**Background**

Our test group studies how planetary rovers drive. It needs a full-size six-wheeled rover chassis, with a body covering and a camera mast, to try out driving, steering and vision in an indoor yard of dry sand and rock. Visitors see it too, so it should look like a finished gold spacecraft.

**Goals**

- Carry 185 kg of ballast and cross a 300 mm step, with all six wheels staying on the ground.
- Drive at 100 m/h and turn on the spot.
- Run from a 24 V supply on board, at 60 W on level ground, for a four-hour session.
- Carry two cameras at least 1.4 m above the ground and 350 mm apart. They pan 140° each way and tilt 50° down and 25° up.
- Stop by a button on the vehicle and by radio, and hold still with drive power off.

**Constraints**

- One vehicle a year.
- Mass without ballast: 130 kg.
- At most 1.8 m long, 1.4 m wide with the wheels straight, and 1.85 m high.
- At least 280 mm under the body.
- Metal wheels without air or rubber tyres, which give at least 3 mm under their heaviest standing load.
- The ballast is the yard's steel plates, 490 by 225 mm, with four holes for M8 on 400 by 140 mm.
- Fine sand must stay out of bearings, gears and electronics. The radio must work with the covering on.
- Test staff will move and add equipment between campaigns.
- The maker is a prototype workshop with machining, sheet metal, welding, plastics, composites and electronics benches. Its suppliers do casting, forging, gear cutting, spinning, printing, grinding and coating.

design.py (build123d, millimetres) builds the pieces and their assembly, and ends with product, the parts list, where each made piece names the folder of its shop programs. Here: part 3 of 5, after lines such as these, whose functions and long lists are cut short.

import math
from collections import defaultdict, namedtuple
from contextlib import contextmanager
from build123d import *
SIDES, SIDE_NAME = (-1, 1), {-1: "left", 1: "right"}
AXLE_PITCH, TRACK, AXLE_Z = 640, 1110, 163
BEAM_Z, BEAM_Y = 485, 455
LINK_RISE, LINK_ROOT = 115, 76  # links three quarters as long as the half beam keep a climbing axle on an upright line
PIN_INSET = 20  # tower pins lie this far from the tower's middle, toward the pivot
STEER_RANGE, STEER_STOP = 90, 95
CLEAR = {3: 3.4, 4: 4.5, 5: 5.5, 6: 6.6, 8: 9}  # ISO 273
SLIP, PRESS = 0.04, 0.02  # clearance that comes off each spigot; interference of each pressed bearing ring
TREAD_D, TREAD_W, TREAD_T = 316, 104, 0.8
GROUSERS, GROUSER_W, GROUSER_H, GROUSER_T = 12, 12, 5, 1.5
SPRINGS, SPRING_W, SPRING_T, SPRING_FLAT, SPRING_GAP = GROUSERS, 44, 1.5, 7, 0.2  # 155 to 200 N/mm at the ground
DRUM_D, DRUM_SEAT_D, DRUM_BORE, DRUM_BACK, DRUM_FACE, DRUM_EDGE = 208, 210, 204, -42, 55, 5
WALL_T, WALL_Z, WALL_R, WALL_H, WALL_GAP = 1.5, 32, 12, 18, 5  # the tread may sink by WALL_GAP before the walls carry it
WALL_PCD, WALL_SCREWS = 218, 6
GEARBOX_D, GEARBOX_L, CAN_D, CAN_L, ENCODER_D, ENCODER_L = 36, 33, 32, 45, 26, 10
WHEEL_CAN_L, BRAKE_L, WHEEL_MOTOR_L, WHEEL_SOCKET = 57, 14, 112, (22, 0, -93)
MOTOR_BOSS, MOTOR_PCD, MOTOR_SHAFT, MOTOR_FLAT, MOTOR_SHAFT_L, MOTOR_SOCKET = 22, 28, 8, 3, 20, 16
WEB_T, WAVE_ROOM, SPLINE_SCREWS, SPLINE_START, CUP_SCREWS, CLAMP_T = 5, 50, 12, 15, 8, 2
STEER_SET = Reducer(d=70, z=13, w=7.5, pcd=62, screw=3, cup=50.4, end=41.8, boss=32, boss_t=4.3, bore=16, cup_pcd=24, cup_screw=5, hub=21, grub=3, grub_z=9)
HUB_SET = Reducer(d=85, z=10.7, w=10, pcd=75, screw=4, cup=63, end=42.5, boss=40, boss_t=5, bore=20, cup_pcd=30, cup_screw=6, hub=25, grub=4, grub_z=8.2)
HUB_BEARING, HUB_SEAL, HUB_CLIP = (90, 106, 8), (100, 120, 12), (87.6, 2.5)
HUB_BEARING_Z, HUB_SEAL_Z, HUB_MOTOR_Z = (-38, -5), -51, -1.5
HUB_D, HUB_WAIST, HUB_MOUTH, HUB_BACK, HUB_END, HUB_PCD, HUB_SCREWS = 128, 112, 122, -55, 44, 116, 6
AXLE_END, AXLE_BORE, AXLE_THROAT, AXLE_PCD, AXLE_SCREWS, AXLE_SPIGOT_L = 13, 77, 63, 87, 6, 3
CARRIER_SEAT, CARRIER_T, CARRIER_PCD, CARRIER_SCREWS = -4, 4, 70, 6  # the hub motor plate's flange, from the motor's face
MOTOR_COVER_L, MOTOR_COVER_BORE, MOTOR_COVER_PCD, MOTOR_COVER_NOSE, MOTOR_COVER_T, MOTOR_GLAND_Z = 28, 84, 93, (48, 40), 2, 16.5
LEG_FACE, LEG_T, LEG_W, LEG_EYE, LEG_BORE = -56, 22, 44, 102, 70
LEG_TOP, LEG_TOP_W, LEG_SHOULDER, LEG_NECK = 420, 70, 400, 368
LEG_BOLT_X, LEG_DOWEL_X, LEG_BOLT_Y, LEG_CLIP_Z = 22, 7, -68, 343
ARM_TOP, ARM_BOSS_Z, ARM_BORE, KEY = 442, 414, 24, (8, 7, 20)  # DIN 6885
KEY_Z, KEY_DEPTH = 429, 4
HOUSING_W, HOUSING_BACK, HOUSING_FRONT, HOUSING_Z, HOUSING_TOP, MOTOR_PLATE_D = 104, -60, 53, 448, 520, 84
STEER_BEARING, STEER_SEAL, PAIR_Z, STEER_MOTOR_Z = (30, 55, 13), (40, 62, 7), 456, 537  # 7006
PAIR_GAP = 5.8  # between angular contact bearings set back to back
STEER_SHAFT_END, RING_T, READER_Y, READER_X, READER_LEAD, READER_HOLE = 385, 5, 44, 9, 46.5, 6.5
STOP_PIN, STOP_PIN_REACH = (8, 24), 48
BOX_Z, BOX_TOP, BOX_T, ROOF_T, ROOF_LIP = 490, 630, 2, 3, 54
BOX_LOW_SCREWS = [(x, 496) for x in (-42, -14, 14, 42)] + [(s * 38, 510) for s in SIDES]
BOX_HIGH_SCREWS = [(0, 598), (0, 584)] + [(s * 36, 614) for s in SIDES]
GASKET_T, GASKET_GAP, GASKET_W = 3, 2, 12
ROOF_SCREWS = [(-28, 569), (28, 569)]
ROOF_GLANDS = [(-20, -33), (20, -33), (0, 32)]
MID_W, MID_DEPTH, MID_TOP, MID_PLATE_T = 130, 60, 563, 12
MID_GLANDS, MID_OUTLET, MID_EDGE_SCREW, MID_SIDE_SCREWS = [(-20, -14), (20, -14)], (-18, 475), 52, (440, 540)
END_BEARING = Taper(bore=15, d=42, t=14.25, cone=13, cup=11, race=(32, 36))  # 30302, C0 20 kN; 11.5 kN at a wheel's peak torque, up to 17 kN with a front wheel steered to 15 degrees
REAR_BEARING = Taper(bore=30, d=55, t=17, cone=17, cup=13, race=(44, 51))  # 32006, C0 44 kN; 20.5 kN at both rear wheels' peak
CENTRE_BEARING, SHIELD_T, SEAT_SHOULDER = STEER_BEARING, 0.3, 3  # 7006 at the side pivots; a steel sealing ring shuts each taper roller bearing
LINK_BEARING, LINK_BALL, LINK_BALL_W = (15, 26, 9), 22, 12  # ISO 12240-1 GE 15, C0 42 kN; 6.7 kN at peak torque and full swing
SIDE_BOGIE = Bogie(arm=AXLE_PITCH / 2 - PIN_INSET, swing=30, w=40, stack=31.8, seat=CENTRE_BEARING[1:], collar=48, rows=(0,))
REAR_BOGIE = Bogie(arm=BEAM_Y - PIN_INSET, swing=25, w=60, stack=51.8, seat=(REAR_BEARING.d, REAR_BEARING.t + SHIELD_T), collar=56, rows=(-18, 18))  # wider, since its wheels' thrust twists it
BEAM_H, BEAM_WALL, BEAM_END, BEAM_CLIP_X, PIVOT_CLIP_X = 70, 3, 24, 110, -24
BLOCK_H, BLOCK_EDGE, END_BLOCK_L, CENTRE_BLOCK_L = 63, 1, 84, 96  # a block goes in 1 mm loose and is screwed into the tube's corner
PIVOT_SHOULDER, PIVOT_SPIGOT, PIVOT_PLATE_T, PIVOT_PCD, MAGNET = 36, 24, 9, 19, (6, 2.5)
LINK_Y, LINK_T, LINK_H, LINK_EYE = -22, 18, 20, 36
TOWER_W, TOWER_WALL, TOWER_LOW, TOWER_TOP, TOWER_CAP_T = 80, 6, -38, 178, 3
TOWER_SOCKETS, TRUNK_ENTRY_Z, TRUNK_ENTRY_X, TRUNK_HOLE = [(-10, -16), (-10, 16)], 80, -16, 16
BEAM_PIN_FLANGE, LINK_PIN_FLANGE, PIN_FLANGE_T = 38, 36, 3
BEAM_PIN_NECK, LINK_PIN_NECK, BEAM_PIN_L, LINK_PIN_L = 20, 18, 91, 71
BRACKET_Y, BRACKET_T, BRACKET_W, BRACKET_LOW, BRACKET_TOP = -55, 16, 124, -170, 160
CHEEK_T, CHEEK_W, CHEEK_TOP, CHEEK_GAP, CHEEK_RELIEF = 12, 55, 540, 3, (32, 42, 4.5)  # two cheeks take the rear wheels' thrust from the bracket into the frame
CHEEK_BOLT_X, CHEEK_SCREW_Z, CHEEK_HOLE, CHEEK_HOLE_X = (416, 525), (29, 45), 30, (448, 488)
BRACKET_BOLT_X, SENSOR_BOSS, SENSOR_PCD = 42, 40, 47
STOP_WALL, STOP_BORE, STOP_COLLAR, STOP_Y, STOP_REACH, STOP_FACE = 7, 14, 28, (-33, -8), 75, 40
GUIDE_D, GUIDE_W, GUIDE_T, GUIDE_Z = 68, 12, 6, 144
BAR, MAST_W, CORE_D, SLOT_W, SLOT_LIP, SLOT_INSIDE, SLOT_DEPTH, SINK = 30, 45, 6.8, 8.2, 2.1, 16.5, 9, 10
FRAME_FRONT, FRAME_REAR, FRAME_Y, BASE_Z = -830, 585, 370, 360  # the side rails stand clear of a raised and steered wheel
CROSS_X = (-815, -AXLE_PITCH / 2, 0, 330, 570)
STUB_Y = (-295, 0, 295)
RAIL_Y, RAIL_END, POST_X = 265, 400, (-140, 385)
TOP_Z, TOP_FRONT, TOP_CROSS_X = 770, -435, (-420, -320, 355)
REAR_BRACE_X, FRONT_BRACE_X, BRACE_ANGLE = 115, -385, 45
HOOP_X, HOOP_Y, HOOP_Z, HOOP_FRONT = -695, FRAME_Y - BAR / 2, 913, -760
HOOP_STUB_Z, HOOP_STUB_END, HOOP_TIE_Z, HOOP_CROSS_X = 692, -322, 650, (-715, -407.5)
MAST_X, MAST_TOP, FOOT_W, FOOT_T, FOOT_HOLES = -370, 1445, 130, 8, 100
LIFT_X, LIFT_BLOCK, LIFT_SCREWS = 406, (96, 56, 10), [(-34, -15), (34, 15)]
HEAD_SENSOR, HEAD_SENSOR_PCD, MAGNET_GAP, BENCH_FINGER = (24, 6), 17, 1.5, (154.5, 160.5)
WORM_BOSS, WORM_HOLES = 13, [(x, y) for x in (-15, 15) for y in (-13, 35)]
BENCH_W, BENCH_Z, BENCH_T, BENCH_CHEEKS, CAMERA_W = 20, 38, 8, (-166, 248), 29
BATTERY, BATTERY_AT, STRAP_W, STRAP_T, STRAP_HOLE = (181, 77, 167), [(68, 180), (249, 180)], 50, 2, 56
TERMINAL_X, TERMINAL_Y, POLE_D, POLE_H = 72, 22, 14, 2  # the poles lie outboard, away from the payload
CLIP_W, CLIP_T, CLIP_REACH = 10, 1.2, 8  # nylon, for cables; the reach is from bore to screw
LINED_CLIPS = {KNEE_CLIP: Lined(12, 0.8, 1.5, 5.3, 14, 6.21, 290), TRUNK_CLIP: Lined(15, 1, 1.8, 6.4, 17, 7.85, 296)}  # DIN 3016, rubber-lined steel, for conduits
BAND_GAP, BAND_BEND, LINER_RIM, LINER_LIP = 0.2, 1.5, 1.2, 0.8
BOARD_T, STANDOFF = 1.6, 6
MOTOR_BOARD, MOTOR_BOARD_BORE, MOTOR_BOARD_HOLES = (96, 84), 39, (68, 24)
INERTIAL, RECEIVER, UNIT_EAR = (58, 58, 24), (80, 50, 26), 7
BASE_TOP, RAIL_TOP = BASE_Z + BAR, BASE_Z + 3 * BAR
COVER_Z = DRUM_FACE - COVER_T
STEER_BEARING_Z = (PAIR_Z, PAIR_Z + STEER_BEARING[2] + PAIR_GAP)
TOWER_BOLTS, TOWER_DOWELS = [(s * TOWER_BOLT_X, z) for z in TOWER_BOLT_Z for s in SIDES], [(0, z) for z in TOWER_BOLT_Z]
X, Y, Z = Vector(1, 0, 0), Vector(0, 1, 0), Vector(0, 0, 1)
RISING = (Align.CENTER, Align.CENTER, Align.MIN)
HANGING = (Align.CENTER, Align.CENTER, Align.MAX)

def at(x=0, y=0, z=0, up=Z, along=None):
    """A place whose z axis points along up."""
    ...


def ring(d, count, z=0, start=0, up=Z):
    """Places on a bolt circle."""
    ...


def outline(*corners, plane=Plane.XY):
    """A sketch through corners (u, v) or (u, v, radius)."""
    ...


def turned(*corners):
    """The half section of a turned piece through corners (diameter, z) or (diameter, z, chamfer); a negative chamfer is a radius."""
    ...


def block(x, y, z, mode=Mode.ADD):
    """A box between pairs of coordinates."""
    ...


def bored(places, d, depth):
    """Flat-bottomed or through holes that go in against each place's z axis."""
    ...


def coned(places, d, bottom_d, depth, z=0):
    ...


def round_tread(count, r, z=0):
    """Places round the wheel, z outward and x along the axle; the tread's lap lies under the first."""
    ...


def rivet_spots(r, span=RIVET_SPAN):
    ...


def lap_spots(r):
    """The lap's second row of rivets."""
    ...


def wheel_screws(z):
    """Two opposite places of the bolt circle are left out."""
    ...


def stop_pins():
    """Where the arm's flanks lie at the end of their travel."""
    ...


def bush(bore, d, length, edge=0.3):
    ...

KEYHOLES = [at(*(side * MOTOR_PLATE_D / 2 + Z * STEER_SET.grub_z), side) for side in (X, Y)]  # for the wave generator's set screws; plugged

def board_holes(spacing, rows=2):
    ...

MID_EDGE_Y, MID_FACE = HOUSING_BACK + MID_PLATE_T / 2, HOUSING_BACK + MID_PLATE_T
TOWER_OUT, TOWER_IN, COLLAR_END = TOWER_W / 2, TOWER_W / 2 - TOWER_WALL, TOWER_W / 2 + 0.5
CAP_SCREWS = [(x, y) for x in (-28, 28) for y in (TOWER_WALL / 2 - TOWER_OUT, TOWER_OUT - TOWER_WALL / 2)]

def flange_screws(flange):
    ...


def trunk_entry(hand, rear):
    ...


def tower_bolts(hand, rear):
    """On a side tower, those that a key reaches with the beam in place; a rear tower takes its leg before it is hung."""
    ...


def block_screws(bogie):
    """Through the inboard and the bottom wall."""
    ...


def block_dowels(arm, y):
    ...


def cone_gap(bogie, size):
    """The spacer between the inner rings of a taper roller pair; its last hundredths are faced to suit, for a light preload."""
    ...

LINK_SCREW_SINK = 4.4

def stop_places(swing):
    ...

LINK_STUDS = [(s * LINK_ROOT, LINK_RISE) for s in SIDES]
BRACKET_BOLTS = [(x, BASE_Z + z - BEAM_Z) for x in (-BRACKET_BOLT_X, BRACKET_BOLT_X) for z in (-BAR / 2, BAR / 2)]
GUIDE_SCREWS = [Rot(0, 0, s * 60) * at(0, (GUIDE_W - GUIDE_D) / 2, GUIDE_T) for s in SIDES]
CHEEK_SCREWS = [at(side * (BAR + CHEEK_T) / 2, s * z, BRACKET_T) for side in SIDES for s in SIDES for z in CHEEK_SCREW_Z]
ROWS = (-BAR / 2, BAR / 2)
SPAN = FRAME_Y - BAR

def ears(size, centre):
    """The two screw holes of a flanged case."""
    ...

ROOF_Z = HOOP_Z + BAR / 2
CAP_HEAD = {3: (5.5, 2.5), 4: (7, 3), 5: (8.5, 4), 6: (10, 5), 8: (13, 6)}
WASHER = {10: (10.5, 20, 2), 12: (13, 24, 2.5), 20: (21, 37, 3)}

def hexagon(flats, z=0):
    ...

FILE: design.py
def make_sealing_ring(size):
    """It is clamped with the cone, and its lip runs on the cup's face."""
    lip, edge = size.d - 2, size.cup + 0.1
    with BuildPart() as seal:
        revolve(turned((size.bore, size.t), (lip - 2 * SHIELD_T, size.t), (lip - 2 * SHIELD_T, edge), (lip, edge), (lip, size.t + SHIELD_T), (size.bore, size.t + SHIELD_T)), Axis.Z)
    return seal.part


def make_ball_ring():
    with BuildPart() as race:
        Sphere(LINK_BALL / 2)
        Cylinder(LINK_BALL, LINK_BALL_W, mode=Mode.INTERSECT)
        Hole(LINK_BEARING[0] / 2)
    return race.part


def make_ball_seat():
    with BuildPart() as race:
        Cylinder(LINK_BEARING[1] / 2, LINK_BEARING[2])
        chamfer(race.edges().filter_by(GeomType.CIRCLE), 0.3)
        Sphere(LINK_BALL / 2 + 0.05, mode=Mode.SUBTRACT)
    return race.part


def make_shaft_seal(d, outside, w):
    h = outside - d
    with BuildPart() as seal:
        revolve(turned((d + 0.22 * h, 0), (outside, 0, 0.7), (outside, w, 0.7), (d + 0.72 * h, w), (d + 0.72 * h, 0.28 * w), (d + 0.34 * h, 0.28 * w), (d + 0.34 * h, 0.9 * w), (d + 0.2 * h, 0.9 * w), (d, 0.72 * w), (d, 0.66 * w)), Axis.Z)
    return seal.part


def make_circular_spline(size):
    top = size.z + size.w
    with BuildPart() as spline:
        revolve(turned((size.cup + 0.5, size.z), (size.d - 0.02, size.z, 0.7), (size.d - 0.02, top, 0.7), (size.cup + 0.5, top)), Axis.Z)
        bored(ring(size.pcd, SPLINE_SCREWS, top, SPLINE_START), size.screw + 0.5, size.w)
    return spline.part


def make_flexspline(size):
    d, end, top = size.cup, size.end, size.z + size.w
    with BuildPart() as cup:
        revolve(turned((size.bore, end, 0.3), (size.boss, end), (size.boss, end - 1), (d - 0.6, end - 1, 2.1), (d - 0.6, top), (d, top), (d, size.z),
                       (d - 1.8, size.z), (d - 1.8, end - 1.6, 1.8), (size.boss, end - 1.6), (size.boss, end - size.boss_t), (size.bore, end - size.boss_t)), Axis.Z)
        bored(ring(size.cup_pcd, CUP_SCREWS, end), CLEAR[size.cup_screw], size.boss_t)
    return cup.part


def grub_holes(size):
    return [at(*(side * size.hub / 2 + Z * size.grub_z), side) for side in (X, Y)]


def make_wave_generator(size):
    """With its Oldham hub, which takes up the motor shaft's run-out."""
    d, top = size.cup - 2.1, size.z + size.w
    with BuildPart() as plug:
        revolve(turned((MOTOR_SHAFT, WEB_T + 0.5), (size.hub, WEB_T + 0.5), (size.hub, size.z + 0.3), (d, size.z + 0.3), (d, top), (d - 4, top), (d - 4, top - 2), (d - 9, top - 2), (d - 9, top), (MOTOR_SHAFT, top)), Axis.Z)
        bored(grub_holes(size), size.grub, size.hub / 2)
    return plug.part


GEARBOX = [(GEARBOX_D, 0, 0.4), (MOTOR_BOSS - 0.02, 0), (MOTOR_BOSS - 0.02, 2.5), (MOTOR_SHAFT + 0.1, 2.5), (MOTOR_SHAFT + 0.1, -7.2), (0, -7.2)]


def motor_socket_z(gearbox=GEARBOX_L):
    return -gearbox - CAN_L - ENCODER_L / 2


def make_gear_motor(gearbox=GEARBOX_L):
    socket = motor_socket_z(gearbox)
    with BuildPart() as motor:
        revolve(turned((0, socket - ENCODER_L / 2), (ENCODER_D, socket - ENCODER_L / 2, 1), (ENCODER_D, -gearbox - CAN_L), (CAN_D, -gearbox - CAN_L, 1), (CAN_D, -gearbox), (GEARBOX_D, -gearbox, 0.4), *GEARBOX), Axis.Z)
        bored(ring(MOTOR_PCD, 4, 0, 45), 3, 7)
        block((6, MOTOR_SOCKET), (-8, 8), (socket - 3, socket + 3))  # JST PH socket, six ways
        block((MOTOR_SOCKET - 4.6, MOTOR_SOCKET), (-7, 7), (socket - 2.3, socket + 2.3), Mode.SUBTRACT)
    return motor.part


def make_wheel_motor():
    can, (mouth, _, socket) = -GEARBOX_L - WHEEL_CAN_L, WHEEL_SOCKET
    with BuildPart() as motor:
        revolve(turned((0, -WHEEL_MOTOR_L), (ENCODER_D, -WHEEL_MOTOR_L, 1), (ENCODER_D, can - BRAKE_L), (CAN_D, can - BRAKE_L, 1), (CAN_D, can), (GEARBOX_D, can, 1), *GEARBOX), Axis.Z)
        bored(ring(MOTOR_PCD, 4, 0, 45), 3, 7)
        block((6, mouth), (-12.2, 12.2), (socket - 3.8, socket + 3.8))  # JST XH socket, eight ways
        block((mouth - 5.2, mouth), (-11.3, 11.3), (socket - 2.95, socket + 2.95), Mode.SUBTRACT)
    return motor.part


def make_motor_shaft(length=MOTOR_SHAFT_L):
    with BuildPart() as shaft:
        revolve(turned((0, -7), (MOTOR_SHAFT - 0.02, -7), (MOTOR_SHAFT - 0.02, length, 0.4), (0, length)), Axis.Z)
        block((MOTOR_FLAT, MOTOR_SHAFT), (-MOTOR_SHAFT, MOTOR_SHAFT), (length / 4, length), Mode.SUBTRACT)
    return shaft.part


WORM_END, WORM_SOCKET = 102, (0, 92, -1.5)


def make_worm_motor():
    """The shaft points down; the motor lies along +y."""
    with BuildPart() as motor:
        block((-20, 20), (-18, 40), (0, 33))
        fillet(motor.edges().filter_by(Axis.Z), 3)
        with Locations(at(0, 40, 16.5, Y)):
            Cylinder(15.75, WORM_END - 40, align=RISING)
        Cylinder(WORM_BOSS / 2 - 0.01, 2, align=HANGING)
        bored([at(z=-2, up=-Z)], MOTOR_SHAFT + 0.1, 9.2)
        bored([at(*p, 0, -Z) for p in WORM_HOLES], 4, 6)
        x, y, z = WORM_SOCKET
        block((x - 3, x + 3), (y - 8, y + 8), (z, z + 12))  # JST PH socket, six ways
        block((x - 2.3, x + 2.3), (y - 7, y + 7), (z, z + 4.6), Mode.SUBTRACT)
    return motor.part


def make_head_sensor():
    """It reads toward +z; its lead leaves along +x."""
    with BuildPart() as sensor:
        Cylinder(HEAD_SENSOR[0] / 2, HEAD_SENSOR[1], align=RISING)
        with PolarLocations(HEAD_SENSOR_PCD / 2, 2, 90):
            Hole(1.5)
    return sensor.part


def make_end_cap():
    with BuildPart() as cap:
        with BuildSketch():
            RectangleRounded(BAR, BAR, 2)
        extrude(amount=3)
        Cylinder((CORE_D + 0.08) / 2, 8, align=HANGING)  # the peg is tight in the core hole
    return cap.part


def make_camera():
    """It looks along -x; its socket is at the back."""
    with BuildPart() as camera:
        block((-12, 16), (-CAMERA_W / 2, CAMERA_W / 2), (-CAMERA_W / 2, CAMERA_W / 2))
        with Locations(at(-12, 0, 0, -X)):
            Cylinder(13, 35, align=RISING)
        coned([at(-47, 0, 0, -X)], 23, 14, 3)
        bored([at(0, y, CAMERA_W / 2) for y in (-7, 7)], 3, 5)
        block((9.5, 16), (-1.3, 1.3), (-4.2, 4.2), Mode.SUBTRACT)  # USB-C socket
    return camera.part


def make_encoder_ring():
    return bush(STEER_SEAL[0] + SLIP, LEG_TOP_W + 2, RING_T)


def make_encoder_reader():
    with BuildPart() as reader:
        block((-14, 14), (LEG_TOP_W / 2 + 1.6, 51), (-7, 0))
        bored([at(s * READER_X, READER_Y) for s in SIDES], CLEAR[3], 7)
    return reader.part


def make_angle_sensor():
    with BuildPart() as sensor:
        revolve(turned((0, 6), (PIVOT_SHOULDER + 1, 6), (PIVOT_SHOULDER + 1, 0), (54, 0), (54, 3, 0.5), (SENSOR_BOSS, 3), (SENSOR_BOSS, 14, -2), (0, 14)), Axis.Z)
        bored(ring(SENSOR_PCD, 2, 3), CLEAR[3], 3)
    return sensor.part


def make_magnet():
    with BuildPart() as magnet:
        Cylinder(MAGNET[0] / 2, MAGNET[1], align=RISING)
    return magnet.part


GLAND_H, FLEX_GLAND_H = 19, 45


def make_gland(m=12, bore=5.5, h=GLAND_H):
    with BuildPart() as gland:
        revolve(turned((0, -6), (m, -6), (m, 12), (m + 1.4, 12), (m + 1.4, 14.5), (bore + 3, h), (0, h)), Axis.Z)
        extrude(hexagon(m + 2), 4.6)
        extrude(hexagon(m + 2, 5.6), 6.6)
        Hole(bore / 2)
    return gland.part


SOCKET_TAIL, PLUG_TOP = 15, 50


def make_panel_socket():
    with BuildPart() as socket:
        revolve(turned((0, -SOCKET_TAIL), (16, -SOCKET_TAIL), (16, 0), (20, 0), (20, 4, 0.4), (12, 4), (12, -5), (0, -5)), Axis.Z)  # IEC 61076-2-101
    return socket.part


def make_cable_plug():
    """z = 0 is the panel."""
    with BuildPart() as plug:
        revolve(turned((0, -4.5), (12, -4.5), (12, 4), (20, 4, 0.5), (20, 10, 0.5), (17, 10), (17, 12), (19, 12), (19, 38), (16, 40), (15, PLUG_TOP, 1.5), (0, PLUG_TOP)), Axis.Z)
    return plug.part


MOUNT_H = 5


def make_tie_mount():
    """The cable lies along x."""
    with BuildPart() as mount:
        Box(19, 19, 1.5, align=RISING)
        Box(11, 8, MOUNT_H, align=RISING)
        block((-2.8, 2.8), (-4, 4), (1.5, MOUNT_H - 1.5), Mode.SUBTRACT)
    return mount.part


def make_p_clip(d):
    """Its screw stands on the origin; the cable lies along y, on the -x side."""
    w, t, x = CLIP_W, CLIP_T, -CLIP_REACH - d / 2
    with BuildPart() as clip:
        with BuildSketch(Plane.XZ):
            add(outline((x, 0), (w / 2, 0), (w / 2, 2 * t), (x, 2 * t)))
            with Locations((x, t + d / 2)):
                Circle(t + d / 2)
                Circle(d / 2, mode=Mode.SUBTRACT)
        extrude(amount=w / 2, both=True)
        fillet(clip.edges().filter_by(Axis.Z).group_by(Axis.X)[-1], 0.4 * w)
        bored([at(z=2 * t)], 4.4, 2 * t)
    return clip.part


def make_clip_band(d):
    """The conduit lies along y above the origin; the screw is at +x."""
    w, t, liner, hole, screw, *_ = LINED_CLIPS[d]
    r, bend = d / 2 + liner + t / 2, BAND_BEND + t / 2
    middle, upper, tip = r + t / 2, 1.5 * t + BAND_GAP, screw + w / 2
    fall = math.degrees(math.asin((middle - upper - bend) / (r + bend)))
    heel = (r + bend) * math.cos(math.radians(fall))
    with BuildPart() as band:
        with BuildLine(Plane.XZ) as path:
            Line((tip, t / 2), (0, t / 2))
            CenterArc((0, middle), r, -90, -270 - fall)
            CenterArc((heel, upper + bend), bend, 180 - fall, 90 + fall)
            Line((heel, upper), (tip, upper))
        with BuildSketch(Plane((tip, 0, t / 2), Y, -X)):
            Rectangle(w, t)
        sweep(path=path.line)
        with Locations((screw, 0)):
            Cylinder(hole / 2, 10, mode=Mode.SUBTRACT)
        fillet(band.edges().filter_by(Axis.Z).group_by(Axis.X)[-1], 0.4 * w)
    return band.part


def make_clip_liner(d):
    w, t, rubber, *_ = LINED_CLIPS[d]
    with BuildPart() as liner:
        with BuildSketch(Plane.YZ) as channel:
            with Locations((0, (t + rubber - LINER_LIP) / 2)):
                Rectangle(w + 2 * LINER_RIM, t + rubber + LINER_LIP)
            with Locations((0, t / 2)):
                Rectangle(w + 0.1, t + 0.1, mode=Mode.SUBTRACT)
            with Locations((0, -0.5)):
                Rectangle(w - 4, 1.2, mode=Mode.SUBTRACT)
        extrude(amount=LINED_CLIPS[d].run)
        revolve(channel.sketch, Axis((0, 0, d / 2 + rubber + t), Y), LINED_CLIPS[d].arc)
        split(bisect_by=Plane.XY)  # the screw presses the lips flat
    return liner.part


def make_standoff():
    with BuildPart() as standoff:
        extrude(hexagon(5.5), STANDOFF)
        Cylinder(1.5, 6, align=HANGING)
        bored([at(z=STANDOFF)], 3, 5.2)
    return standoff.part


GUSSET, GUSSET_HOLES = 38, (15, 26)


def make_gusset():
    """Die-cast profile bracket: its legs run along -x and +z."""
    with BuildPart() as gusset:
        extrude(outline((0, 0), (-GUSSET, 0), (-GUSSET, 4), (-4, GUSSET), (0, GUSSET), plane=Plane.XZ), 14, both=True)
        block((-GUSSET, -4), (-11, 11), (4, GUSSET), Mode.SUBTRACT)
        bored([at(-GUSSET_HOLES[0], 0, 4), at(-4, 0, GUSSET_HOLES[1], -X)], CLEAR[6], 4)
    return gusset.part


def make_battery():
    with BuildPart() as battery:
        Box(*BATTERY, align=RISING)
        chamfer(battery.edges().group_by(Axis.Z)[-1], 2.5)
        with Locations(*[(s * TERMINAL_X, TERMINAL_Y, BATTERY[2]) for s in SIDES]):
            Cylinder(POLE_D / 2, POLE_H, align=RISING)
        bored([at(s * TERMINAL_X, TERMINAL_Y, BATTERY[2] + POLE_H) for s in SIDES], 5, 12)
    return battery.part


def make_pole_boot():
    """It grips the pole and covers screw and ring terminal; the lead leaves along +y."""
    with BuildPart() as boot:
        revolve(turned((0, 0), (POLE_D + 4, 0), (POLE_D + 4, 13, -2), (0, 13)), Axis.Z)
        block((-7, 7), (0, 16), (0, 10))
        bored([at(up=-Z)], POLE_D - 0.3, 11)
        block((-5.5, 5.5), (0, 16), (1, 8.5), Mode.SUBTRACT)
    return boot.part


def make_case(size, ports=(), fins=0, aerial=0):
    """A flanged electronics case; ports (y, width, height) lie in its -x face, and an aerial stands on top."""
    with BuildPart() as case:
        Box(*size, align=RISING)
        Box(size[0] - 10, size[1] + 4 * UNIT_EAR, 3, align=RISING)
        bored([at(*p, 3) for p in ears(size, (0, 0))], CLEAR[5], 3)
        for y, w, h in ports:
            block((-size[0] / 2, 13 - size[0] / 2), (y - w / 2, y + w / 2), (PORT_Z - h / 2, PORT_Z + h / 2), Mode.SUBTRACT)
        if fins:
            with Locations((0, 0, size[2])):
                with GridLocations(0, size[1] / (fins + 1), 1, fins):
                    Box(size[0], 8, 20, mode=Mode.SUBTRACT)
        if aerial:
            with Locations((10 - size[0] / 2, 0, size[2])):
                Cone(5, 3.5, aerial, align=RISING)
    return case.part


PORT_Z = 15
COMPUTER_PORTS = {"supply": (-75, 10.2, 7.2), "radio": (-40, 12, 7), "left camera": (10, 13, 6), "right camera": (40, 13, 6), "inertial": (75, 13, 6)}
RADIO_PORTS = {"network": (-15, 12, 7), "supply": (18, 7.6, 6)}
DEVICE_DEPTH = 45
DEVICE_FRONTS = {"Isolator": [(44, 0), (44, 6, 1), (26, 6), (26, 12)], "Fuse holder": [(24, 0), (24, 3)], "Charge socket": [(27, 0), (27, 3), (20, 3), (20, 10), (16, 10), (16, 1)],
                 "Lamp": [(29, 0), (29, 4), (25, 4), (25, 13, -5)], "Reset button": [(29.5, 0), (29.5, 11, 1), (23, 11), (23, 9)], "Stop button": [(29.5, 0), (29.5, 11, 1), (18, 11), (18, 18), (30, 18), (30, 32, -6)]}


def make_panel_device(name):
    front = DEVICE_FRONTS[name]
    with BuildPart() as device:
        revolve(turned((0, -DEVICE_DEPTH), (21, -DEVICE_DEPTH), (21, -14), (22, -14), (22, 0), *front, (0, front[-1][1])), Axis.Z)
        if name == "Isolator":
            block((-5, 5), (-20, 20), (12, 30))
        elif name == "Fuse holder":  # flange, and the cap over a blade fuse
            block((-13, 13), (-18, 18), (0, 3))
            block((-9, 9), (-14, 14), (3, 13))
    return device.part


# ---------------------------------------------------------------- fitting: copies, bodies and joins are gathered step by step

places, bodies, joins, order = defaultdict(list), defaultdict(list, frame=[]), [], [[]]
joints, loops, stops, couples, drives, wheels, harnesses = [], [], [], [], [], [], []
HOME = Location()


def point(frame, *p):
    return [round(v, 3) for v in (frame * Pos(*p)).position]


def way(frame, direction=Z):
    return [round(v, 4) for v in (frame * Pos(direction)).position - frame.position]


def copy_of(name, body, place):
    places[name].append(place)
    bodies[body].append(f"{name}-{len(places[name])}")
    return bodies[body][-1]


def place_of(copy):
    name, number = copy.rsplit("-", 1)
    return places[name][int(number) - 1]


def step(copies, frame, *moves):
    """moves: the way out of its place, in the given frame."""
    route = {"path": [way(frame, m) for m in moves]} if len(moves) > 1 else {"from": way(frame, moves[0].normalized()), "travel": round(moves[0].length, 1)}
    order[-1].append({"put": copies, **route})


def put(name, body, place, *moves, **joined):
    copy = copy_of(name, body, place)
    step([copy], place, *moves or [Z * 40])
    joins.extend([copy, other, kind] for kind, other in joined.items())
    return copy


def put_unit(fixed, moving, *moves):
    """The two parts of a bought unit, each as (name, body, place)."""
    pair = [copy_of(*fixed), copy_of(*moving)]
    step(pair, fixed[2], *moves)
    return pair


def put_all(name, body, frame, spots, travel=30, **joined):
    """Small parts, each from its own +z."""
    copies, by_way = [copy_of(name, body, frame * spot) for spot in spots], defaultdict(list)
    for copy in copies:
        by_way[tuple(way(place_of(copy)))].append(copy)
        joins.extend([copy, other, kind] for kind, other in joined.items())
    for parallel in by_way.values():
        step(parallel, place_of(parallel[0]), Z * travel)
    return copies


def screws(head, m, length, body, frame, spots, reach=15):
    return put_all(f"{head} screw M{m}x{length}", body, frame, spots, length + reach)


@contextmanager
def group(name, frame, *moves):
    order.append([])
    yield
    steps = order.pop()
    order[-1].append({"group": name, "steps": steps})
    step(["@" + name], frame, *moves)


def bearing(size, place, shaft_body, housing_body, housing, travel=40):
    """Pressed into its housing; gives the inner ring."""
    inner, outer = put_unit((f"Bearing {size} inner", shaft_body, place), (f"Bearing {size} outer", housing_body, place), Z * travel)
    joins.append([outer, housing, "press"])
    return inner


def hinge(name, on, moves, frame, axis, **more):
    joints.append({"name": name, "type": "hinge", "on": on, "moves": moves, "at": point(frame, 0, 0, 0), "axis": list(axis), **more})


def locked(m, body, frame, spots):
    """Locknuts on washers."""
    put_all(f"Washer M{m}", body, frame, spots, 40)
    put_all(f"Locknut M{m}", body, frame, [spot * Pos(0, 0, WASHER[m][2]) for spot in spots], 40)


def fit_generator(name, size, rotor, face):
    generator = put(name, rotor, face, Z * 50)
    put_all(f"Set screw M{size.grub}x6", rotor, face, [hole * Pos(0, 0, r + 6 - size.hub / 2) for hole, r in zip(grub_holes(size), (MOTOR_FLAT, MOTOR_SHAFT / 2))], 50)
    return generator


def fit_cup(names, size, body, face, screw_length):
    cup, seat_z = put(names[0], body, face, Z * -30), size.end - size.boss_t
    put(names[1], body, face * at(z=seat_z, up=-Z))
    screws("Cap", size.cup_screw, screw_length, body, face, ring(size.cup_pcd, CUP_SCREWS, seat_z - CLAMP_T, up=-Z), 30)
    return cup

def geared_axis(name, on, moves, frame, axis, motor, mesh, rating, **more):
    hinge(name, on, moves, frame, axis, **more)
    hinge(f"{name} rotor", on, f"{name} rotor", frame, axis)
    couples.append({"follows": f"{name} rotor", "drive": name, "ratio": -100, "between": mesh, "unit": True})
    drives.append({"joint": name, "by": motor, "speed": 10, **rating})


def fit_hub_drive(name, body, axle_frame):
    """The two splines are meshed first, in view through the axle; the wave generator follows on its motor."""
    wheel, rotor, face = f"{name} wheel", f"{name} wheel rotor", axle_frame * Pos(0, 0, HUB_MOTOR_Z) * Rot(0, 0, 90)
    with group(f"{name} hub drive", axle_frame, Z * 80):
        axle = put("Axle", body, axle_frame)
        put("Hub circular spline", body, face)
        screws("Cap", HUB_SET.screw, 18, body, face, ring(HUB_SET.pcd, SPLINE_SCREWS, HUB_SET.z + HUB_SET.w, SPLINE_START), 25)
        with group(f"{name} hub", axle_frame, Z * 90):
            hub = put("Hub", wheel, axle_frame)
            rings = [bearing("09008", axle_frame * at(z=HUB_BEARING_Z[0] + HUB_BEARING[2], up=-Z), body, wheel, hub)]
            put("Hub seal", wheel, axle_frame * Pos(0, 0, HUB_SEAL_Z), Z * -30, press=hub)
        rings.append(bearing("09008", axle_frame * Pos(0, 0, HUB_BEARING_Z[1]), body, wheel, hub, 60))
        joins.extend([inner, axle, "press"] for inner in rings)
        put("Snap ring 90", body, axle_frame * Pos(0, 0, HUB_BEARING_Z[1] + HUB_BEARING[2]), Z * 50)
        with group(f"{name} hub cap", axle_frame, Z * 50):
            put("Hub cap", wheel, axle_frame)
            cup = fit_cup(("Hub flexspline", "Hub clamp ring"), HUB_SET, wheel, face, 16)
        screws("Sunk", 4, 12, wheel, axle_frame, ring(HUB_PCD, HUB_SCREWS, COVER_Z))
        with group(f"{wheel} motor", axle_frame, Z * -85):
            put("Hub motor plate", body, face)
            motor = put_unit(("Wheel motor", body, face), ("Wheel motor shaft", rotor, face), Z * -40)
            screws("Sunk", 3, 10, body, face, ring(MOTOR_PCD, 4, WEB_T, 45))
            generator = fit_generator("Hub wave generator", HUB_SET, rotor, face)
        screws("Cap", 3, 10, body, face, ring(CARRIER_PCD, CARRIER_SCREWS, CARRIER_SEAT - CARRIER_T, up=-Z), 105)
    screws("Cap", 5, 25, body, axle_frame, ring(AXLE_PCD, AXLE_SCREWS, LEG_FACE - LEG_T + 7, up=-Z))
    back = axle_frame * at(z=LEG_FACE - LEG_T, up=-Z, along=-X)
    put("Motor cover", body, back)
    screws("Cap", 4, 35, body, back, ring(MOTOR_COVER_PCD, 3, MOTOR_COVER_L, 30))
    gland = put("Gland", body, back * at(0, LEG_EYE / 2 - 1, MOTOR_GLAND_Z, Y))
    geared_axis(wheel, body, wheel, axle_frame, Y, motor, [generator, cup], {"rated": 67, "peak": 150, "brake": True})  # rated as the reducer is; at 2.4 A the motor gives 2.15 N m, times 100 at 70%
    return motor[0], gland


def fit_wheel(name, axle_frame):
    wheel, foam = f"{name} wheel", at(z=-WALL_T, up=-Z)
    inner, outer = (axle_frame * at(z=s * WALL_Z, up=Z * s) for s in SIDES)
    with group(wheel, axle_frame, Z * 130):
        drum = put("Drum", wheel, axle_frame)
        put("Wheel cover", wheel, axle_frame * Pos(0, 0, COVER_Z), weld=drum)
        wall = put("Side wall", wheel, outer, Z * 50, weld=drum)
        put("Wheel seal", wheel, outer * foam, Z * 90, glue=wall)
        feet = round_tread(SPRINGS, DRUM_SEAT_D / 2)
        put_all("Lap spring", wheel, axle_frame, feet[:1], 60)
        put_all("Wheel spring", wheel, axle_frame, feet[1:], 60)
        for foot in feet:
            put("Spring pad", wheel, axle_frame * foot * Pos(0, 0, SPRING_T), Z * 15, X * -90)
        screws("Cap", 4, 12, wheel, axle_frame, [spot * at(up=-Z) for spot in rivet_spots(math.sqrt(DRUM_BORE ** 2 - CAP_HEAD[4][0] ** 2) / 2)])
        with group(f"{wheel} tread", axle_frame, Z * -130):
            put("Tread", wheel, axle_frame)
            put_all("Rivet 3x1.7", wheel, axle_frame, lap_spots(TREAD_D / 2))
        grousers = put_all("Grouser", wheel, axle_frame, round_tread(GROUSERS, TREAD_D / 2))
        spots = rivet_spots(TREAD_D / 2 + GROUSER_T)
        put_all("Rivet 3x4.9", wheel, axle_frame, spots[:2])
        put_all("Rivet 3x4", wheel, axle_frame, spots[2:])
        with group(f"{wheel} wall", inner, Z * 50):
            wall = put("Inner wall", wheel, inner)
            put("Wheel seal", wheel, inner * foam, glue=wall)
        screws("Button", 3, 8, wheel, inner, ring(WALL_PCD, WALL_SCREWS))
    screws("Sunk", 5, 16, wheel, axle_frame, wheel_screws(DRUM_FACE))
    wheels.append([wheel, *grousers])


def axle_frame_of(foot):
    return foot * at(z=AXLE_Z, up=Y, along=-X)


def fit_leg(plate, body, foot):
    """The leg under its steering arm or middle plate."""
    leg = put("Leg", body, axle_frame_of(foot) * Pos(0, 0, LEG_FACE))
    put_all("Dowel 6x20", body, foot, [at(s * LEG_DOWEL_X, LEG_BOLT_Y, LEG_TOP - 10) for s in SIDES], press=leg)
    plate = put(plate, body, foot * Pos(0, 0, LEG_TOP))
    screws("Cap", 8, 30, body, foot, [at(s * LEG_BOLT_X, LEG_BOLT_Y, ARM_TOP - 9) for s in SIDES])
    return leg, plate


def fit_board(name, body, seat_frame, holes, sheet=0):
    """sheet: the thickness under standoffs that take nuts."""
    put_all("Standoff", body, seat_frame, [at(*p) for p in holes])
    if sheet:
        put_all("Locknut M3", body, seat_frame, [at(*p, -sheet, -Z, Y) for p in holes])
    board = put(name, body, seat_frame * Pos(0, 0, STANDOFF), Z * 100)
    screws("Cap", 3, 6, body, seat_frame, [at(*p, STANDOFF + BOARD_T) for p in holes])
    return board


def fit_lid(name, label, body, place, spots, move, wall=ROOF_T, gland="Gland"):
    """A sheet with its cable glands."""
    with group(label, place, move):
        put(name, body, place)
        glands = put_all(gland, body, place, spots)
        put_all("Gland nut", body, place, [spot * at(z=-wall, up=-Z) for spot in spots])
    return glands


def tower_spots(holes, y):
    return [at(x, y, BEAM_Z + z, -Y) for x, z in holes]


def fit_steering(name, foot, bolts):
    """A steered leg on its tower; foot lies on the floor under the wheel."""
    fixed, turning, axis = f"{name} tower", f"{name} leg", f"{name} steering"
    face, arm_top = foot * at(z=STEER_MOTOR_Z, up=-Z), foot * Pos(0, 0, ARM_TOP)
    with group(axis, foot, Y * 60):
        housing = put("Steering housing", fixed, foot * Pos(0, 0, HOUSING_Z))
        put_all("Dowel 6x16", fixed, foot, tower_spots(TOWER_DOWELS, HOUSING_BACK + 10), press=housing)
        put_all("Stop pin", fixed, foot, [at(x, y, HOUSING_Z + STOP_PIN[1] / 2, -Z) for x, y in stop_pins()], glue=housing)  # m6 in H7 with retaining compound, since they hang
        rings = [bearing("7006", foot * at(z=STEER_BEARING_Z[0] + STEER_BEARING[2], up=-Z), turning, fixed, housing)]
        put("Pivot spacer", turning, foot * at(z=STEER_BEARING_Z[1] - PAIR_GAP), Z * 60)
        rings.append(bearing("7006", foot * at(z=STEER_BEARING_Z[1]), turning, fixed, housing, 60))
        put("Steering seal", fixed, foot * Pos(0, 0, HOUSING_Z), Z * -30, press=housing)
        with group(f"{axis} shaft", foot, Z * 150):
            shaft = put("Steering shaft", turning, arm_top)
            cup = fit_cup(("Flexspline", "Clamp ring"), STEER_SET, turning, face, 12)
        joins.extend([inner, shaft, "press"] for inner in rings)
        sleeve = put("Seal sleeve", turning, arm_top, Z * -80)
        put("Encoder ring", turning, arm_top, Z * -80, glue=sleeve)
        put("Key", turning, foot * at(ARM_BORE / 2 - KEY_DEPTH, 0, KEY_Z, X, Z), Z * 60)
        with group(turning, foot, Z * -70):
            leg, _ = fit_leg("Steering arm", turning, foot)
        locked(20, turning, foot, [at(z=ARM_BOSS_Z, up=-Z)])
        reader = put("Encoder reader", fixed, foot * Pos(0, 0, HOUSING_Z), Y * 30)
        screws("Cap", 3, 12, fixed, foot, [at(s * READER_X, READER_Y, HOUSING_Z - 7, -Z) for s in SIDES])
        put("Circular spline", fixed, face, Z * -30)
        with group(f"{axis} motor", foot, Z * 30):
            put("Motor plate", fixed, face)
            motor = put_unit(("Gear motor", fixed, face), ("Gear motor shaft", f"{axis} rotor", face), Z * -90)
            screws("Cap", 3, 10, fixed, face, ring(MOTOR_PCD, 4, WEB_T, 45), 40)
            generator = fit_generator("Wave generator", STEER_SET, f"{axis} rotor", face)
            put_all("Set screw M5x6", fixed, face, KEYHOLES)
        screws("Cap", 3, 25, fixed, face, ring(STEER_SET.pcd, SPLINE_SCREWS, 3, SPLINE_START, -Z))
        board = fit_board("Motor board", fixed, foot * Pos(0, 0, STEER_MOTOR_Z), board_holes(MOTOR_BOARD_HOLES))
    for spot in tower_spots(bolts, HOUSING_BACK - TOWER_WALL):
        put("Cap screw M8x20", fixed, foot * spot, Z * 130)
    geared_axis(axis, fixed, turning, arm_top, Z, motor, [generator, cup], {"rated": 40, "peak": 75}, range=[-STEER_RANGE, STEER_RANGE])
    return {"board": board, "leg": leg, "carrier": housing, "steering": (motor[0], reader)}


def fit_corner(name, foot):
    """The hub drive and the box's roof of a steered leg."""
    fixed, drive = f"{name} tower", fit_hub_drive(name, f"{name} leg", axle_frame_of(foot))
    glands = fit_lid("Corner roof", f"{name} roof", fixed, foot * Pos(0, 0, BOX_TOP), [at(*p) for p in ROOF_GLANDS], Z * 170)
    screws("Cap", 4, 8, fixed, foot, [at(x, HOUSING_BACK + ROOF_T, z, Y) for x, z in ROOF_SCREWS])
    return {"glands": glands, "drive": drive}


def fit_middle(name, foot, bolts):
    """A fixed leg on its tower."""
    body = f"{name} tower"
    with group(f"{name} leg", foot, Y * 60):
        leg, plate = fit_leg("Middle plate", body, foot)
        put_all("Dowel 6x16", body, foot, tower_spots(TOWER_DOWELS, HOUSING_BACK + 10), press=plate)
    screws("Cap", 8, 16, body, foot, tower_spots(bolts, HOUSING_BACK - TOWER_WALL), TOWER_W)
    board = fit_board("Motor board", body, foot * at(0, MID_FACE, BEAM_Z, Y), board_holes(MOTOR_BOARD_HOLES))
    glands = fit_lid("Middle roof", f"{name} roof", body, foot * Pos(0, 0, MID_TOP - ROOF_T), [at(*p, ROOF_T) for p in MID_GLANDS], Y * 70)
    screws("Button", 3, 8, body, foot, [at(s * MID_EDGE_SCREW, MID_EDGE_Y, MID_TOP) for s in SIDES])
    put("Middle floor", body, foot * Pos(0, 0, LEG_TOP - ROOF_T), Y * 70)
    screws("Button", 3, 8, body, foot, [at(s * MID_EDGE_SCREW, MID_EDGE_Y, LEG_TOP - ROOF_T, -Z) for s in SIDES])
    for lid, top in (("Middle roof", MID_TOP), ("Middle floor", LEG_TOP)):
        put("Lid gasket", body, foot * Pos(0, 0, top - ROOF_T), Y * 70, glue=f"{lid}-{len(places[lid])}")
    return {"board": board, "glands": glands, "leg": leg, "carrier": plate, "drive": fit_hub_drive(name, body, axle_frame_of(foot)), "steering": None}


def close_box(name, foot, steered):
    """Gives a corner's cover, or the gland in a middle one."""
    body = f"{name} tower"
    if steered:
        with group(f"{name} cover", foot, Y * 130):
            cover = put("Corner cover", body, foot * Pos(0, 0, BOX_TOP))
            for s in SIDES:
                put("Box gasket", body, foot * at(s * (HOUSING_W - GASKET_T) / 2, 0, BOX_TOP, X), Y * 110, glue=cover)
        screws("Button", 3, 8, body, foot, [at(x, HOUSING_FRONT + BOX_T, z, Y) for x, z in BOX_LOW_SCREWS + BOX_HIGH_SCREWS])
        return cover
    glands = fit_lid("Middle cover", f"{name} cover", body, foot * Pos(0, 0, MID_TOP), [at(MID_W / 2, MID_OUTLET[0], MID_OUTLET[1] - MID_TOP, X)], Y * 80, BOX_T, "Flex gland")
    screws("Button", 3, 8, body, foot, [at(s * MID_W / 2, MID_EDGE_Y, z, X * s) for s in SIDES for z in MID_SIDE_SCREWS])
    return glands[0]


def ball_pair(piece, frame, housing_body):
    """A side pivot's bearings: one from each face, with the spacer between their inner rings."""
    for s in SIDES:
        bearing("7006", frame * at(z=s * PAIR_GAP / 2, up=Z * s), "frame", housing_body, piece)
        if s < 0:
            put("Pivot spacer", "frame", frame * at(z=-PAIR_GAP / 2))


def taper_pair(name, size, bogie, spacer, piece, frame, shaft_body, housing_body):
    """Back to back on their spacer, packed with grease, and each shut by a sealing ring."""
    for s in SIDES:
        place = frame * at(z=s * (bogie.stack / 2 - SHIELD_T - size.t), up=Z * s)
        bearing(name, place, shaft_body, housing_body, piece)
        put(f"Sealing ring {name}", shaft_body, place)
        if s < 0:
            put(spacer, shaft_body, frame * at(z=-cone_gap(bogie, size) / 2), Z * 60)


def fit_cap(name, cap, foot, **_):
    """The tower's lid with the power and the data socket, each on the side of its gland."""
    body = f"{name} tower"
    spots = sorted((at(*p, TOWER_CAP_T) for p in TOWER_SOCKETS), key=lambda spot: point(foot.inverse() * cap * spot, 0, 0, 0))
    with group(f"{name} cap", cap, Z * 40):
        put("Tower cap", body, cap)
        sockets = put_all("Panel socket", body, cap, spots)
        put_all("Socket nut", body, cap, [spot * at(z=-TOWER_CAP_T, up=-Z) for spot in spots])
    screws("Cap", 3, 8, body, cap, [at(*p, TOWER_CAP_T) for p in CAP_SCREWS])
    return {"sockets": sockets, "plugs": [put(kind, body, cap * spot) for kind, spot in zip(("Cable plug", "Data plug"), spots)]}


def fit_cheeks(plate):
    """They are drawn against the rear bracket first, and then clamped on the centre stub."""
    for s in SIDES:
        put(f"{SIDE_NAME[s].title()} cheek", "frame", at(CHEEK_BOLT_X[1], s * (BAR + CHEEK_T) / 2, BASE_Z, -Y), Z * (-6 * s), Y * 330)
    screws("Button", 6, 30, "frame", plate, CHEEK_SCREWS)
    heads, nuts = ([at(x, s * (BAR / 2 + CHEEK_T), BASE_Z + z, Y * s) for x in CHEEK_BOLT_X for z in ROWS] for s in SIDES)
    screws("Cap", 8, 65, "frame", HOME, heads)
    put_all("Locknut M8", "frame", HOME, nuts)


def fit_bogie(name, pivot, legs):
    """legs: the wheel at each end, by the side of its tower on which the pivot lies."""
    def own(piece):
        return f"Rear {piece.lower()}" if rear else piece

    rear = name == "rear"
    kind, size = ("Rear", REAR_BOGIE) if rear else ("Side", SIDE_BOGIE)
    bogie, beam_body, axis, plate = f"{name} bogie", f"{name} beam", way(pivot, Y), pivot * at(0, BRACKET_Y, 0, Y, -X)
    arm, swing, through = size.arm, size.swing, BAR if rear else 2 * BAR
    if not rear:
        put("Bracket spacer", "frame", pivot * lengthwise(BRACKET_Y - BAR / 2, BASE_Z - BEAM_Z), X * 60)
    with group(f"{name} bracket", pivot, Y * 60):
        bracket_copy = put(f"{kind} bracket", "frame", plate)
        put(own("Centre pin"), "frame", pivot * at(up=Y), Z * 60)
        locked(20, "frame", plate, [at(up=-Z)])
        for stud, spots in (("Link stud", LINK_STUDS), ("Stop stud", stop_places(swing))):
            put_all(stud, "frame", plate, [at(*p, -BRACKET_Y) for p in spots], 50)
            locked(12, "frame", plate, [at(*p, 0, -Z) for p in spots])
        buffer = put(own("Bogie stop"), "frame", plate * Pos(0, 0, STOP_Y[0] - BRACKET_Y))
        put_all("Circlip 14", "frame", plate, [at(*p, STOP_Y[1] - BRACKET_Y) for p in stop_places(swing)])
        if not rear:
            guide = put("Cable guide", "frame", plate * Pos(0, GUIDE_Z, BRACKET_T))
            screws("Button", 4, 12, "frame", place_of(guide), GUIDE_SCREWS)
    screws("Cap", 8, through + 5, "frame", plate, [at(*p, SINK - through, -Z) for p in BRACKET_BOLTS])
    if rear:
        fit_cheeks(plate)
    with group(beam_body, pivot, Y * 70):
        beam_copy = put(f"{kind} beam", beam_body, pivot)
        with group(f"{name} centre block", pivot, X * (arm + CENTRE_BLOCK_L)):
            seat_frame = pivot * at(up=-Y)
            blocks = {0: put(own("Centre block"), beam_body, seat_frame)}
            if rear:
                taper_pair("32006", REAR_BEARING, size, "Rear pivot spacer", blocks[0], seat_frame, "frame", beam_body)
            else:
                ball_pair(blocks[0], seat_frame, beam_body)
        for hand, leg in legs.items():
            with group(f"{leg} block", pivot, X * (-hand * (END_BLOCK_L + 10))):
                seat_frame = pivot * at(-hand * arm, 0, 0, -Y, X * hand)
                blocks[hand] = put(own("End block"), beam_body, seat_frame)
                taper_pair("30302", END_BEARING, size, own("Beam spacer"), blocks[hand], seat_frame, f"{leg} tower", beam_body)
        for spot, holder in zip(block_dowels(arm, 10 + BEAM_WALL - size.w / 2), (blocks[1], blocks[0], blocks[-1])):
            put("Dowel 6x16", beam_body, pivot * spot, press=holder)
        screws("Button", 6, 16, beam_body, pivot, block_screws(size))
    clamp = put("Pivot plate", "frame", pivot * at(0, size.stack / 2, 0, Y))
    screws("Stainless sunk", 5, 16, "frame", place_of(clamp), ring(PIVOT_PCD, 4, PIVOT_PLATE_T, 45))
    put("Magnet", "frame", place_of(clamp) * at(z=PIVOT_PLATE_T - MAGNET[1]), glue=clamp)
    sensor = put("Angle sensor", beam_body, pivot * at(0, size.w / 2, 0, Y))
    screws("Cap", 3, 6, beam_body, place_of(sensor), ring(SENSOR_PCD, 2, 3))
    hinge(bogie, "frame", beam_body, pivot, axis, range=[-swing, swing], holds_by="load")
    stops.extend({"joint": bogie, "at": s * swing, "between": [beam_copy, buffer]} for s in SIDES)
    fitted = {}
    for hand, leg in legs.items():
        body, link_body, steered, bolts = f"{leg} tower", f"{leg} link", "middle" not in leg, tower_bolts(hand, rear)
        root, centre = pivot * at(-hand * LINK_ROOT, LINK_Y, LINK_RISE, Y, X * -hand), pivot * Pos(-hand * (arm + PIN_INSET), 0, 0)
        foot, tip = centre * Rot(0, 0, 90 * hand * rear) * Pos(0, TRACK / 2 - BEAM_Y, -BEAM_Z), root * Pos(arm - LINK_ROOT, 0, 0)
        with group(link_body, pivot, Y * 50):
            link_copy = put(f"{kind} link", link_body, root)
            for eye, inner_body in ((root, "frame"), (tip, body)):
                bearing("GE15", eye, inner_body, link_body, link_copy)
        locked(10, "frame", root, [at(z=LINK_BALL_W / 2)])
        with group(body, pivot, X * (-hand * 70)):
            put(f"{kind} tower {'a' if hand > 0 else 'b'}", body, centre)
            entry = put("Trunk gland", body, centre * trunk_entry(hand, rear))
            if rear:
                parts = fit_steering(leg, foot, bolts)
        for pin, z, flange in ((own("Beam pin"), 0, BEAM_PIN_FLANGE), ("Link pin", LINK_RISE, LINK_PIN_FLANGE)):
            head = centre * at(hand * PIN_INSET, -TOWER_OUT, z, -Y, Z)
            put(pin, body, head, Z * (300 if "front" in leg else BEAM_PIN_L + 5))
            screws("Cap", 4, 8, body, head, [at(x, 0, PIN_FLANGE_T) for x in flange_screws(flange)])
        put(own("Beam collar"), body, centre * at(hand * PIN_INSET, size.stack / 2, 0, Y))
        put("Slotted nut", body, centre * at(hand * PIN_INSET, COLLAR_END, 0, Y))
        spacer = put("Link spacer", body, centre * at(hand * PIN_INSET, TOWER_OUT, LINK_RISE, Y), Z * 60)
        screws("Cap", 4, 12, body, place_of(spacer), [at(z=-LINK_SCREW_SINK)])
        if not rear:
            parts = (fit_steering if steered else fit_middle)(leg, foot, bolts)
        if steered:
            parts |= fit_corner(leg, foot)
        hinge(f"{leg} knee", beam_body, body, centre * Pos(hand * PIN_INSET, 0, 0), axis)
        hinge(link_body, "frame", link_body, root, axis)
        loops.append({"between": [link_body, body], "at": point(tip, 0, 0, 0), "axis": axis})
        fitted[hand] = {"name": leg, "foot": foot, "entry": entry, "cap": centre * at(z=TOWER_TOP, along=X * hand), **parts}
    for leg in fitted.values():
        leg |= fit_cap(**leg)
        wire_leg(**leg)
    return {"name": name, "pivot": pivot, "size": size, "bracket": bracket_copy, "beam": beam_copy, "sensor": sensor, "after": spacer, "legs": fitted}


def slot_nuts(m, faces):
    """faces: places on the profiles' faces, with x along the slot."""
    for face in faces:
        put(f"Hammer nut M{m}", "frame", face * Pos(0, 0, -SLOT_LIP), Z * 12)
        order[-1][-1]["turn"] = {"at": point(face, 0, 0, 0), "axis": way(face), "angle": 90}


@contextmanager
def bolted(head, m, length, grip, faces, reach=15):
    """What is put meanwhile is screwed to hammer nuts."""
    slot_nuts(m, faces)
    yield
    screws(head, m, length, "frame", HOME, [face * Pos(0, 0, grip) for face in faces], reach)


def lengthwise(y, z, side=1):
    return at(0, y, z, X, Y * side)


def crosswise(x, z):
    return at(x, 0, z, -Y)


def core_screws(ends, through=BAR):
    """Through one profile into the tapped cores of the next; ends: where the two meet."""
    screws("Cap", 8, through + 10, "frame", HOME, [end * Pos(0, 0, through - SINK) for end in ends])


def fit_gusset(corner, slot):
    """slot: the way that the slot under its foot runs."""
    with bolted("Cap", 6, 10, 4, [corner * at(-GUSSET_HOLES[0], along=slot), corner * at(0, 0, GUSSET_HOLES[1], -X, Z)], 2 * GUSSET):
        put("Gusset", "frame", corner, Vector(-30, 0, 30))


def fit_frame():
    lift, members = Y * 100, []
    for s in SIDES:
        put("Side rail", "frame", lengthwise(s * (FRAME_Y - BAR / 2), BASE_Z, s), X * 60)
        if not members:
            members = [put(name, "frame", crosswise(x, BASE_Z), lift) for name, x in zip(3 * ["Cross member"] + ["Stub member", "Rear member"], CROSS_X)]
        core_screws([at(x, s * SPAN, BASE_Z + z, Y * s) for x in CROSS_X for z in ROWS])
    for y in STUB_Y:
        put("Rear stub" if y else "Centre stub", "frame", lengthwise(y, BASE_Z), lift)
    core_screws([at(x - s * BAR / 2, y, BASE_Z + z, X * s) for s, x in zip(SIDES, CROSS_X[3:]) for y in STUB_Y for z in ROWS])
    for s in SIDES:
        feet = [at(x, s * RAIL_Y, BASE_TOP, -Z) for x in CROSS_X[:4]]
        with group(f"{SIDE_NAME[s]} payload rail", HOME, Z * 60):
            put("Payload rail", "frame", lengthwise(s * RAIL_Y, RAIL_TOP - BAR))
            slot_nuts(6, feet)
            put_all("Post", "frame", HOME, [at(x, s * RAIL_Y, RAIL_TOP) for x in POST_X])
            core_screws([at(x, s * RAIL_Y, RAIL_TOP, -Z) for x in POST_X], 2 * BAR)
        screws("Cap", 6, 55, "frame", HOME, [p * Pos(0, 0, 2 * BAR - SINK) for p in feet])
    with group("top frame", HOME, Z * 60):
        put("Left top rail", "frame", lengthwise(-RAIL_Y, TOP_Z))
        for x in TOP_CROSS_X:
            put("Top member", "frame", crosswise(x, TOP_Z), lift)
        put("Right top rail", "frame", lengthwise(RAIL_Y, TOP_Z), X * 60)
        core_screws([at(x, s * (RAIL_Y - BAR / 2), TOP_Z, Y * s) for x in TOP_CROSS_X for s in SIDES])
    core_screws([at(x, s * RAIL_Y, TOP_Z - BAR / 2) for x in POST_X for s in SIDES])
    for s in SIDES:
        side, flank, slope = SIDE_NAME[s].title(), s * (RAIL_Y + BAR / 2), X.rotate(Axis.Y, BRACE_ANGLE)
        with bolted("Cap", 6, 25, BAR - SINK, [at(REAR_BRACE_X, flank, TOP_Z, Y * s), at(POST_X[1], flank, TOP_Z - POST_X[1] + REAR_BRACE_X, Y * s, Z)]):
            put(f"{side} rear brace", "frame", at(REAR_BRACE_X, s * (RAIL_Y + BAR), TOP_Z, slope, Y), X * (60 * s))
        drop = TOP_Z - RAIL_TOP + BAR / 2
        with bolted("Cap", 6, 25, BAR - SINK, [at(FRONT_BRACE_X - d, flank, TOP_Z - d, Y * s) for d in (0, drop)]):
            put("Front brace", "frame", at(FRONT_BRACE_X, s * (RAIL_Y + BAR), TOP_Z, (-slope.X, 0, slope.Z), Y * s), X * 60)
        with bolted("Cap", 6, 12, LIFT_BLOCK[2] - 4, [(pad := at(LIFT_X, s * FRAME_Y, BASE_Z, Y * s, X * -s)) * at(*p) for p in LIFT_SCREWS]):
            put("Lifting block", "frame", pad)
    with group("hoop", HOME, Z * 80, X * -300):
        for s in SIDES:
            side = SIDE_NAME[s].title()
            with group(f"{SIDE_NAME[s]} hoop side", HOME, Y * (60 * s)):
                put(f"{side} hoop post", "frame", at(HOOP_X, s * HOOP_Y))
                put(f"{side} hoop rail", "frame", lengthwise(s * HOOP_Y, HOOP_Z), lift)
                stub = put("Hoop stub", "frame", lengthwise(s * HOOP_Y, HOOP_STUB_Z))
                put("End cap", "frame", at(HOOP_STUB_END, s * HOOP_Y, HOOP_STUB_Z, X), press=stub)
                core_screws([at(HOOP_X, s * HOOP_Y, HOOP_Z - BAR / 2), at(HOOP_X + BAR / 2, s * HOOP_Y, HOOP_STUB_Z, -X)])
            across = [(x, HOOP_Z) for x in HOOP_CROSS_X] + [(HOOP_X, HOOP_TIE_Z)]
            for x, z in across * (s < 0):
                put("Hoop member", "frame", crosswise(x, z), Z * -60)
            core_screws([at(x, s * (HOOP_Y - BAR / 2), z, Y * s) for x, z in across])
    core_screws([at(HOOP_X, s * HOOP_Y, BASE_TOP, -Z) for s in SIDES], 2 * BAR)
    under = TOP_Z - BAR / 2
    with bolted("Cap", 6, 14, FOOT_T, [at(MAST_X + a * FOOT_HOLES / 2, b * FOOT_HOLES / 2, under, -Z, Y) for a in SIDES for b in SIDES]):
        put("Mast foot", "frame", at(MAST_X, 0, under, -Z))
    put("Mast", "frame", at(MAST_X, 0, under), Z * 200)
    screws("Cap", 8, 25, "frame", HOME, [at(MAST_X, 0, under - FOOT_T, -Z)])
    fit_gusset(at(MAST_X - MAST_W / 2, 0, ROOF_Z), Y)
    for s in SIDES:
        fit_gusset(at(POST_X[1] - BAR / 2, s * RAIL_Y, under, -Z), X)


def through_bolts(spots, grip):
    screws("Cap", 5, 16, "frame", HOME, spots, 180)
    put_all("Locknut M5", "frame", HOME, [spot * at(z=-grip, up=-Z) for spot in spots])


CONTROL_PANEL = at(RAIL_END, 0, 0, X, Y)
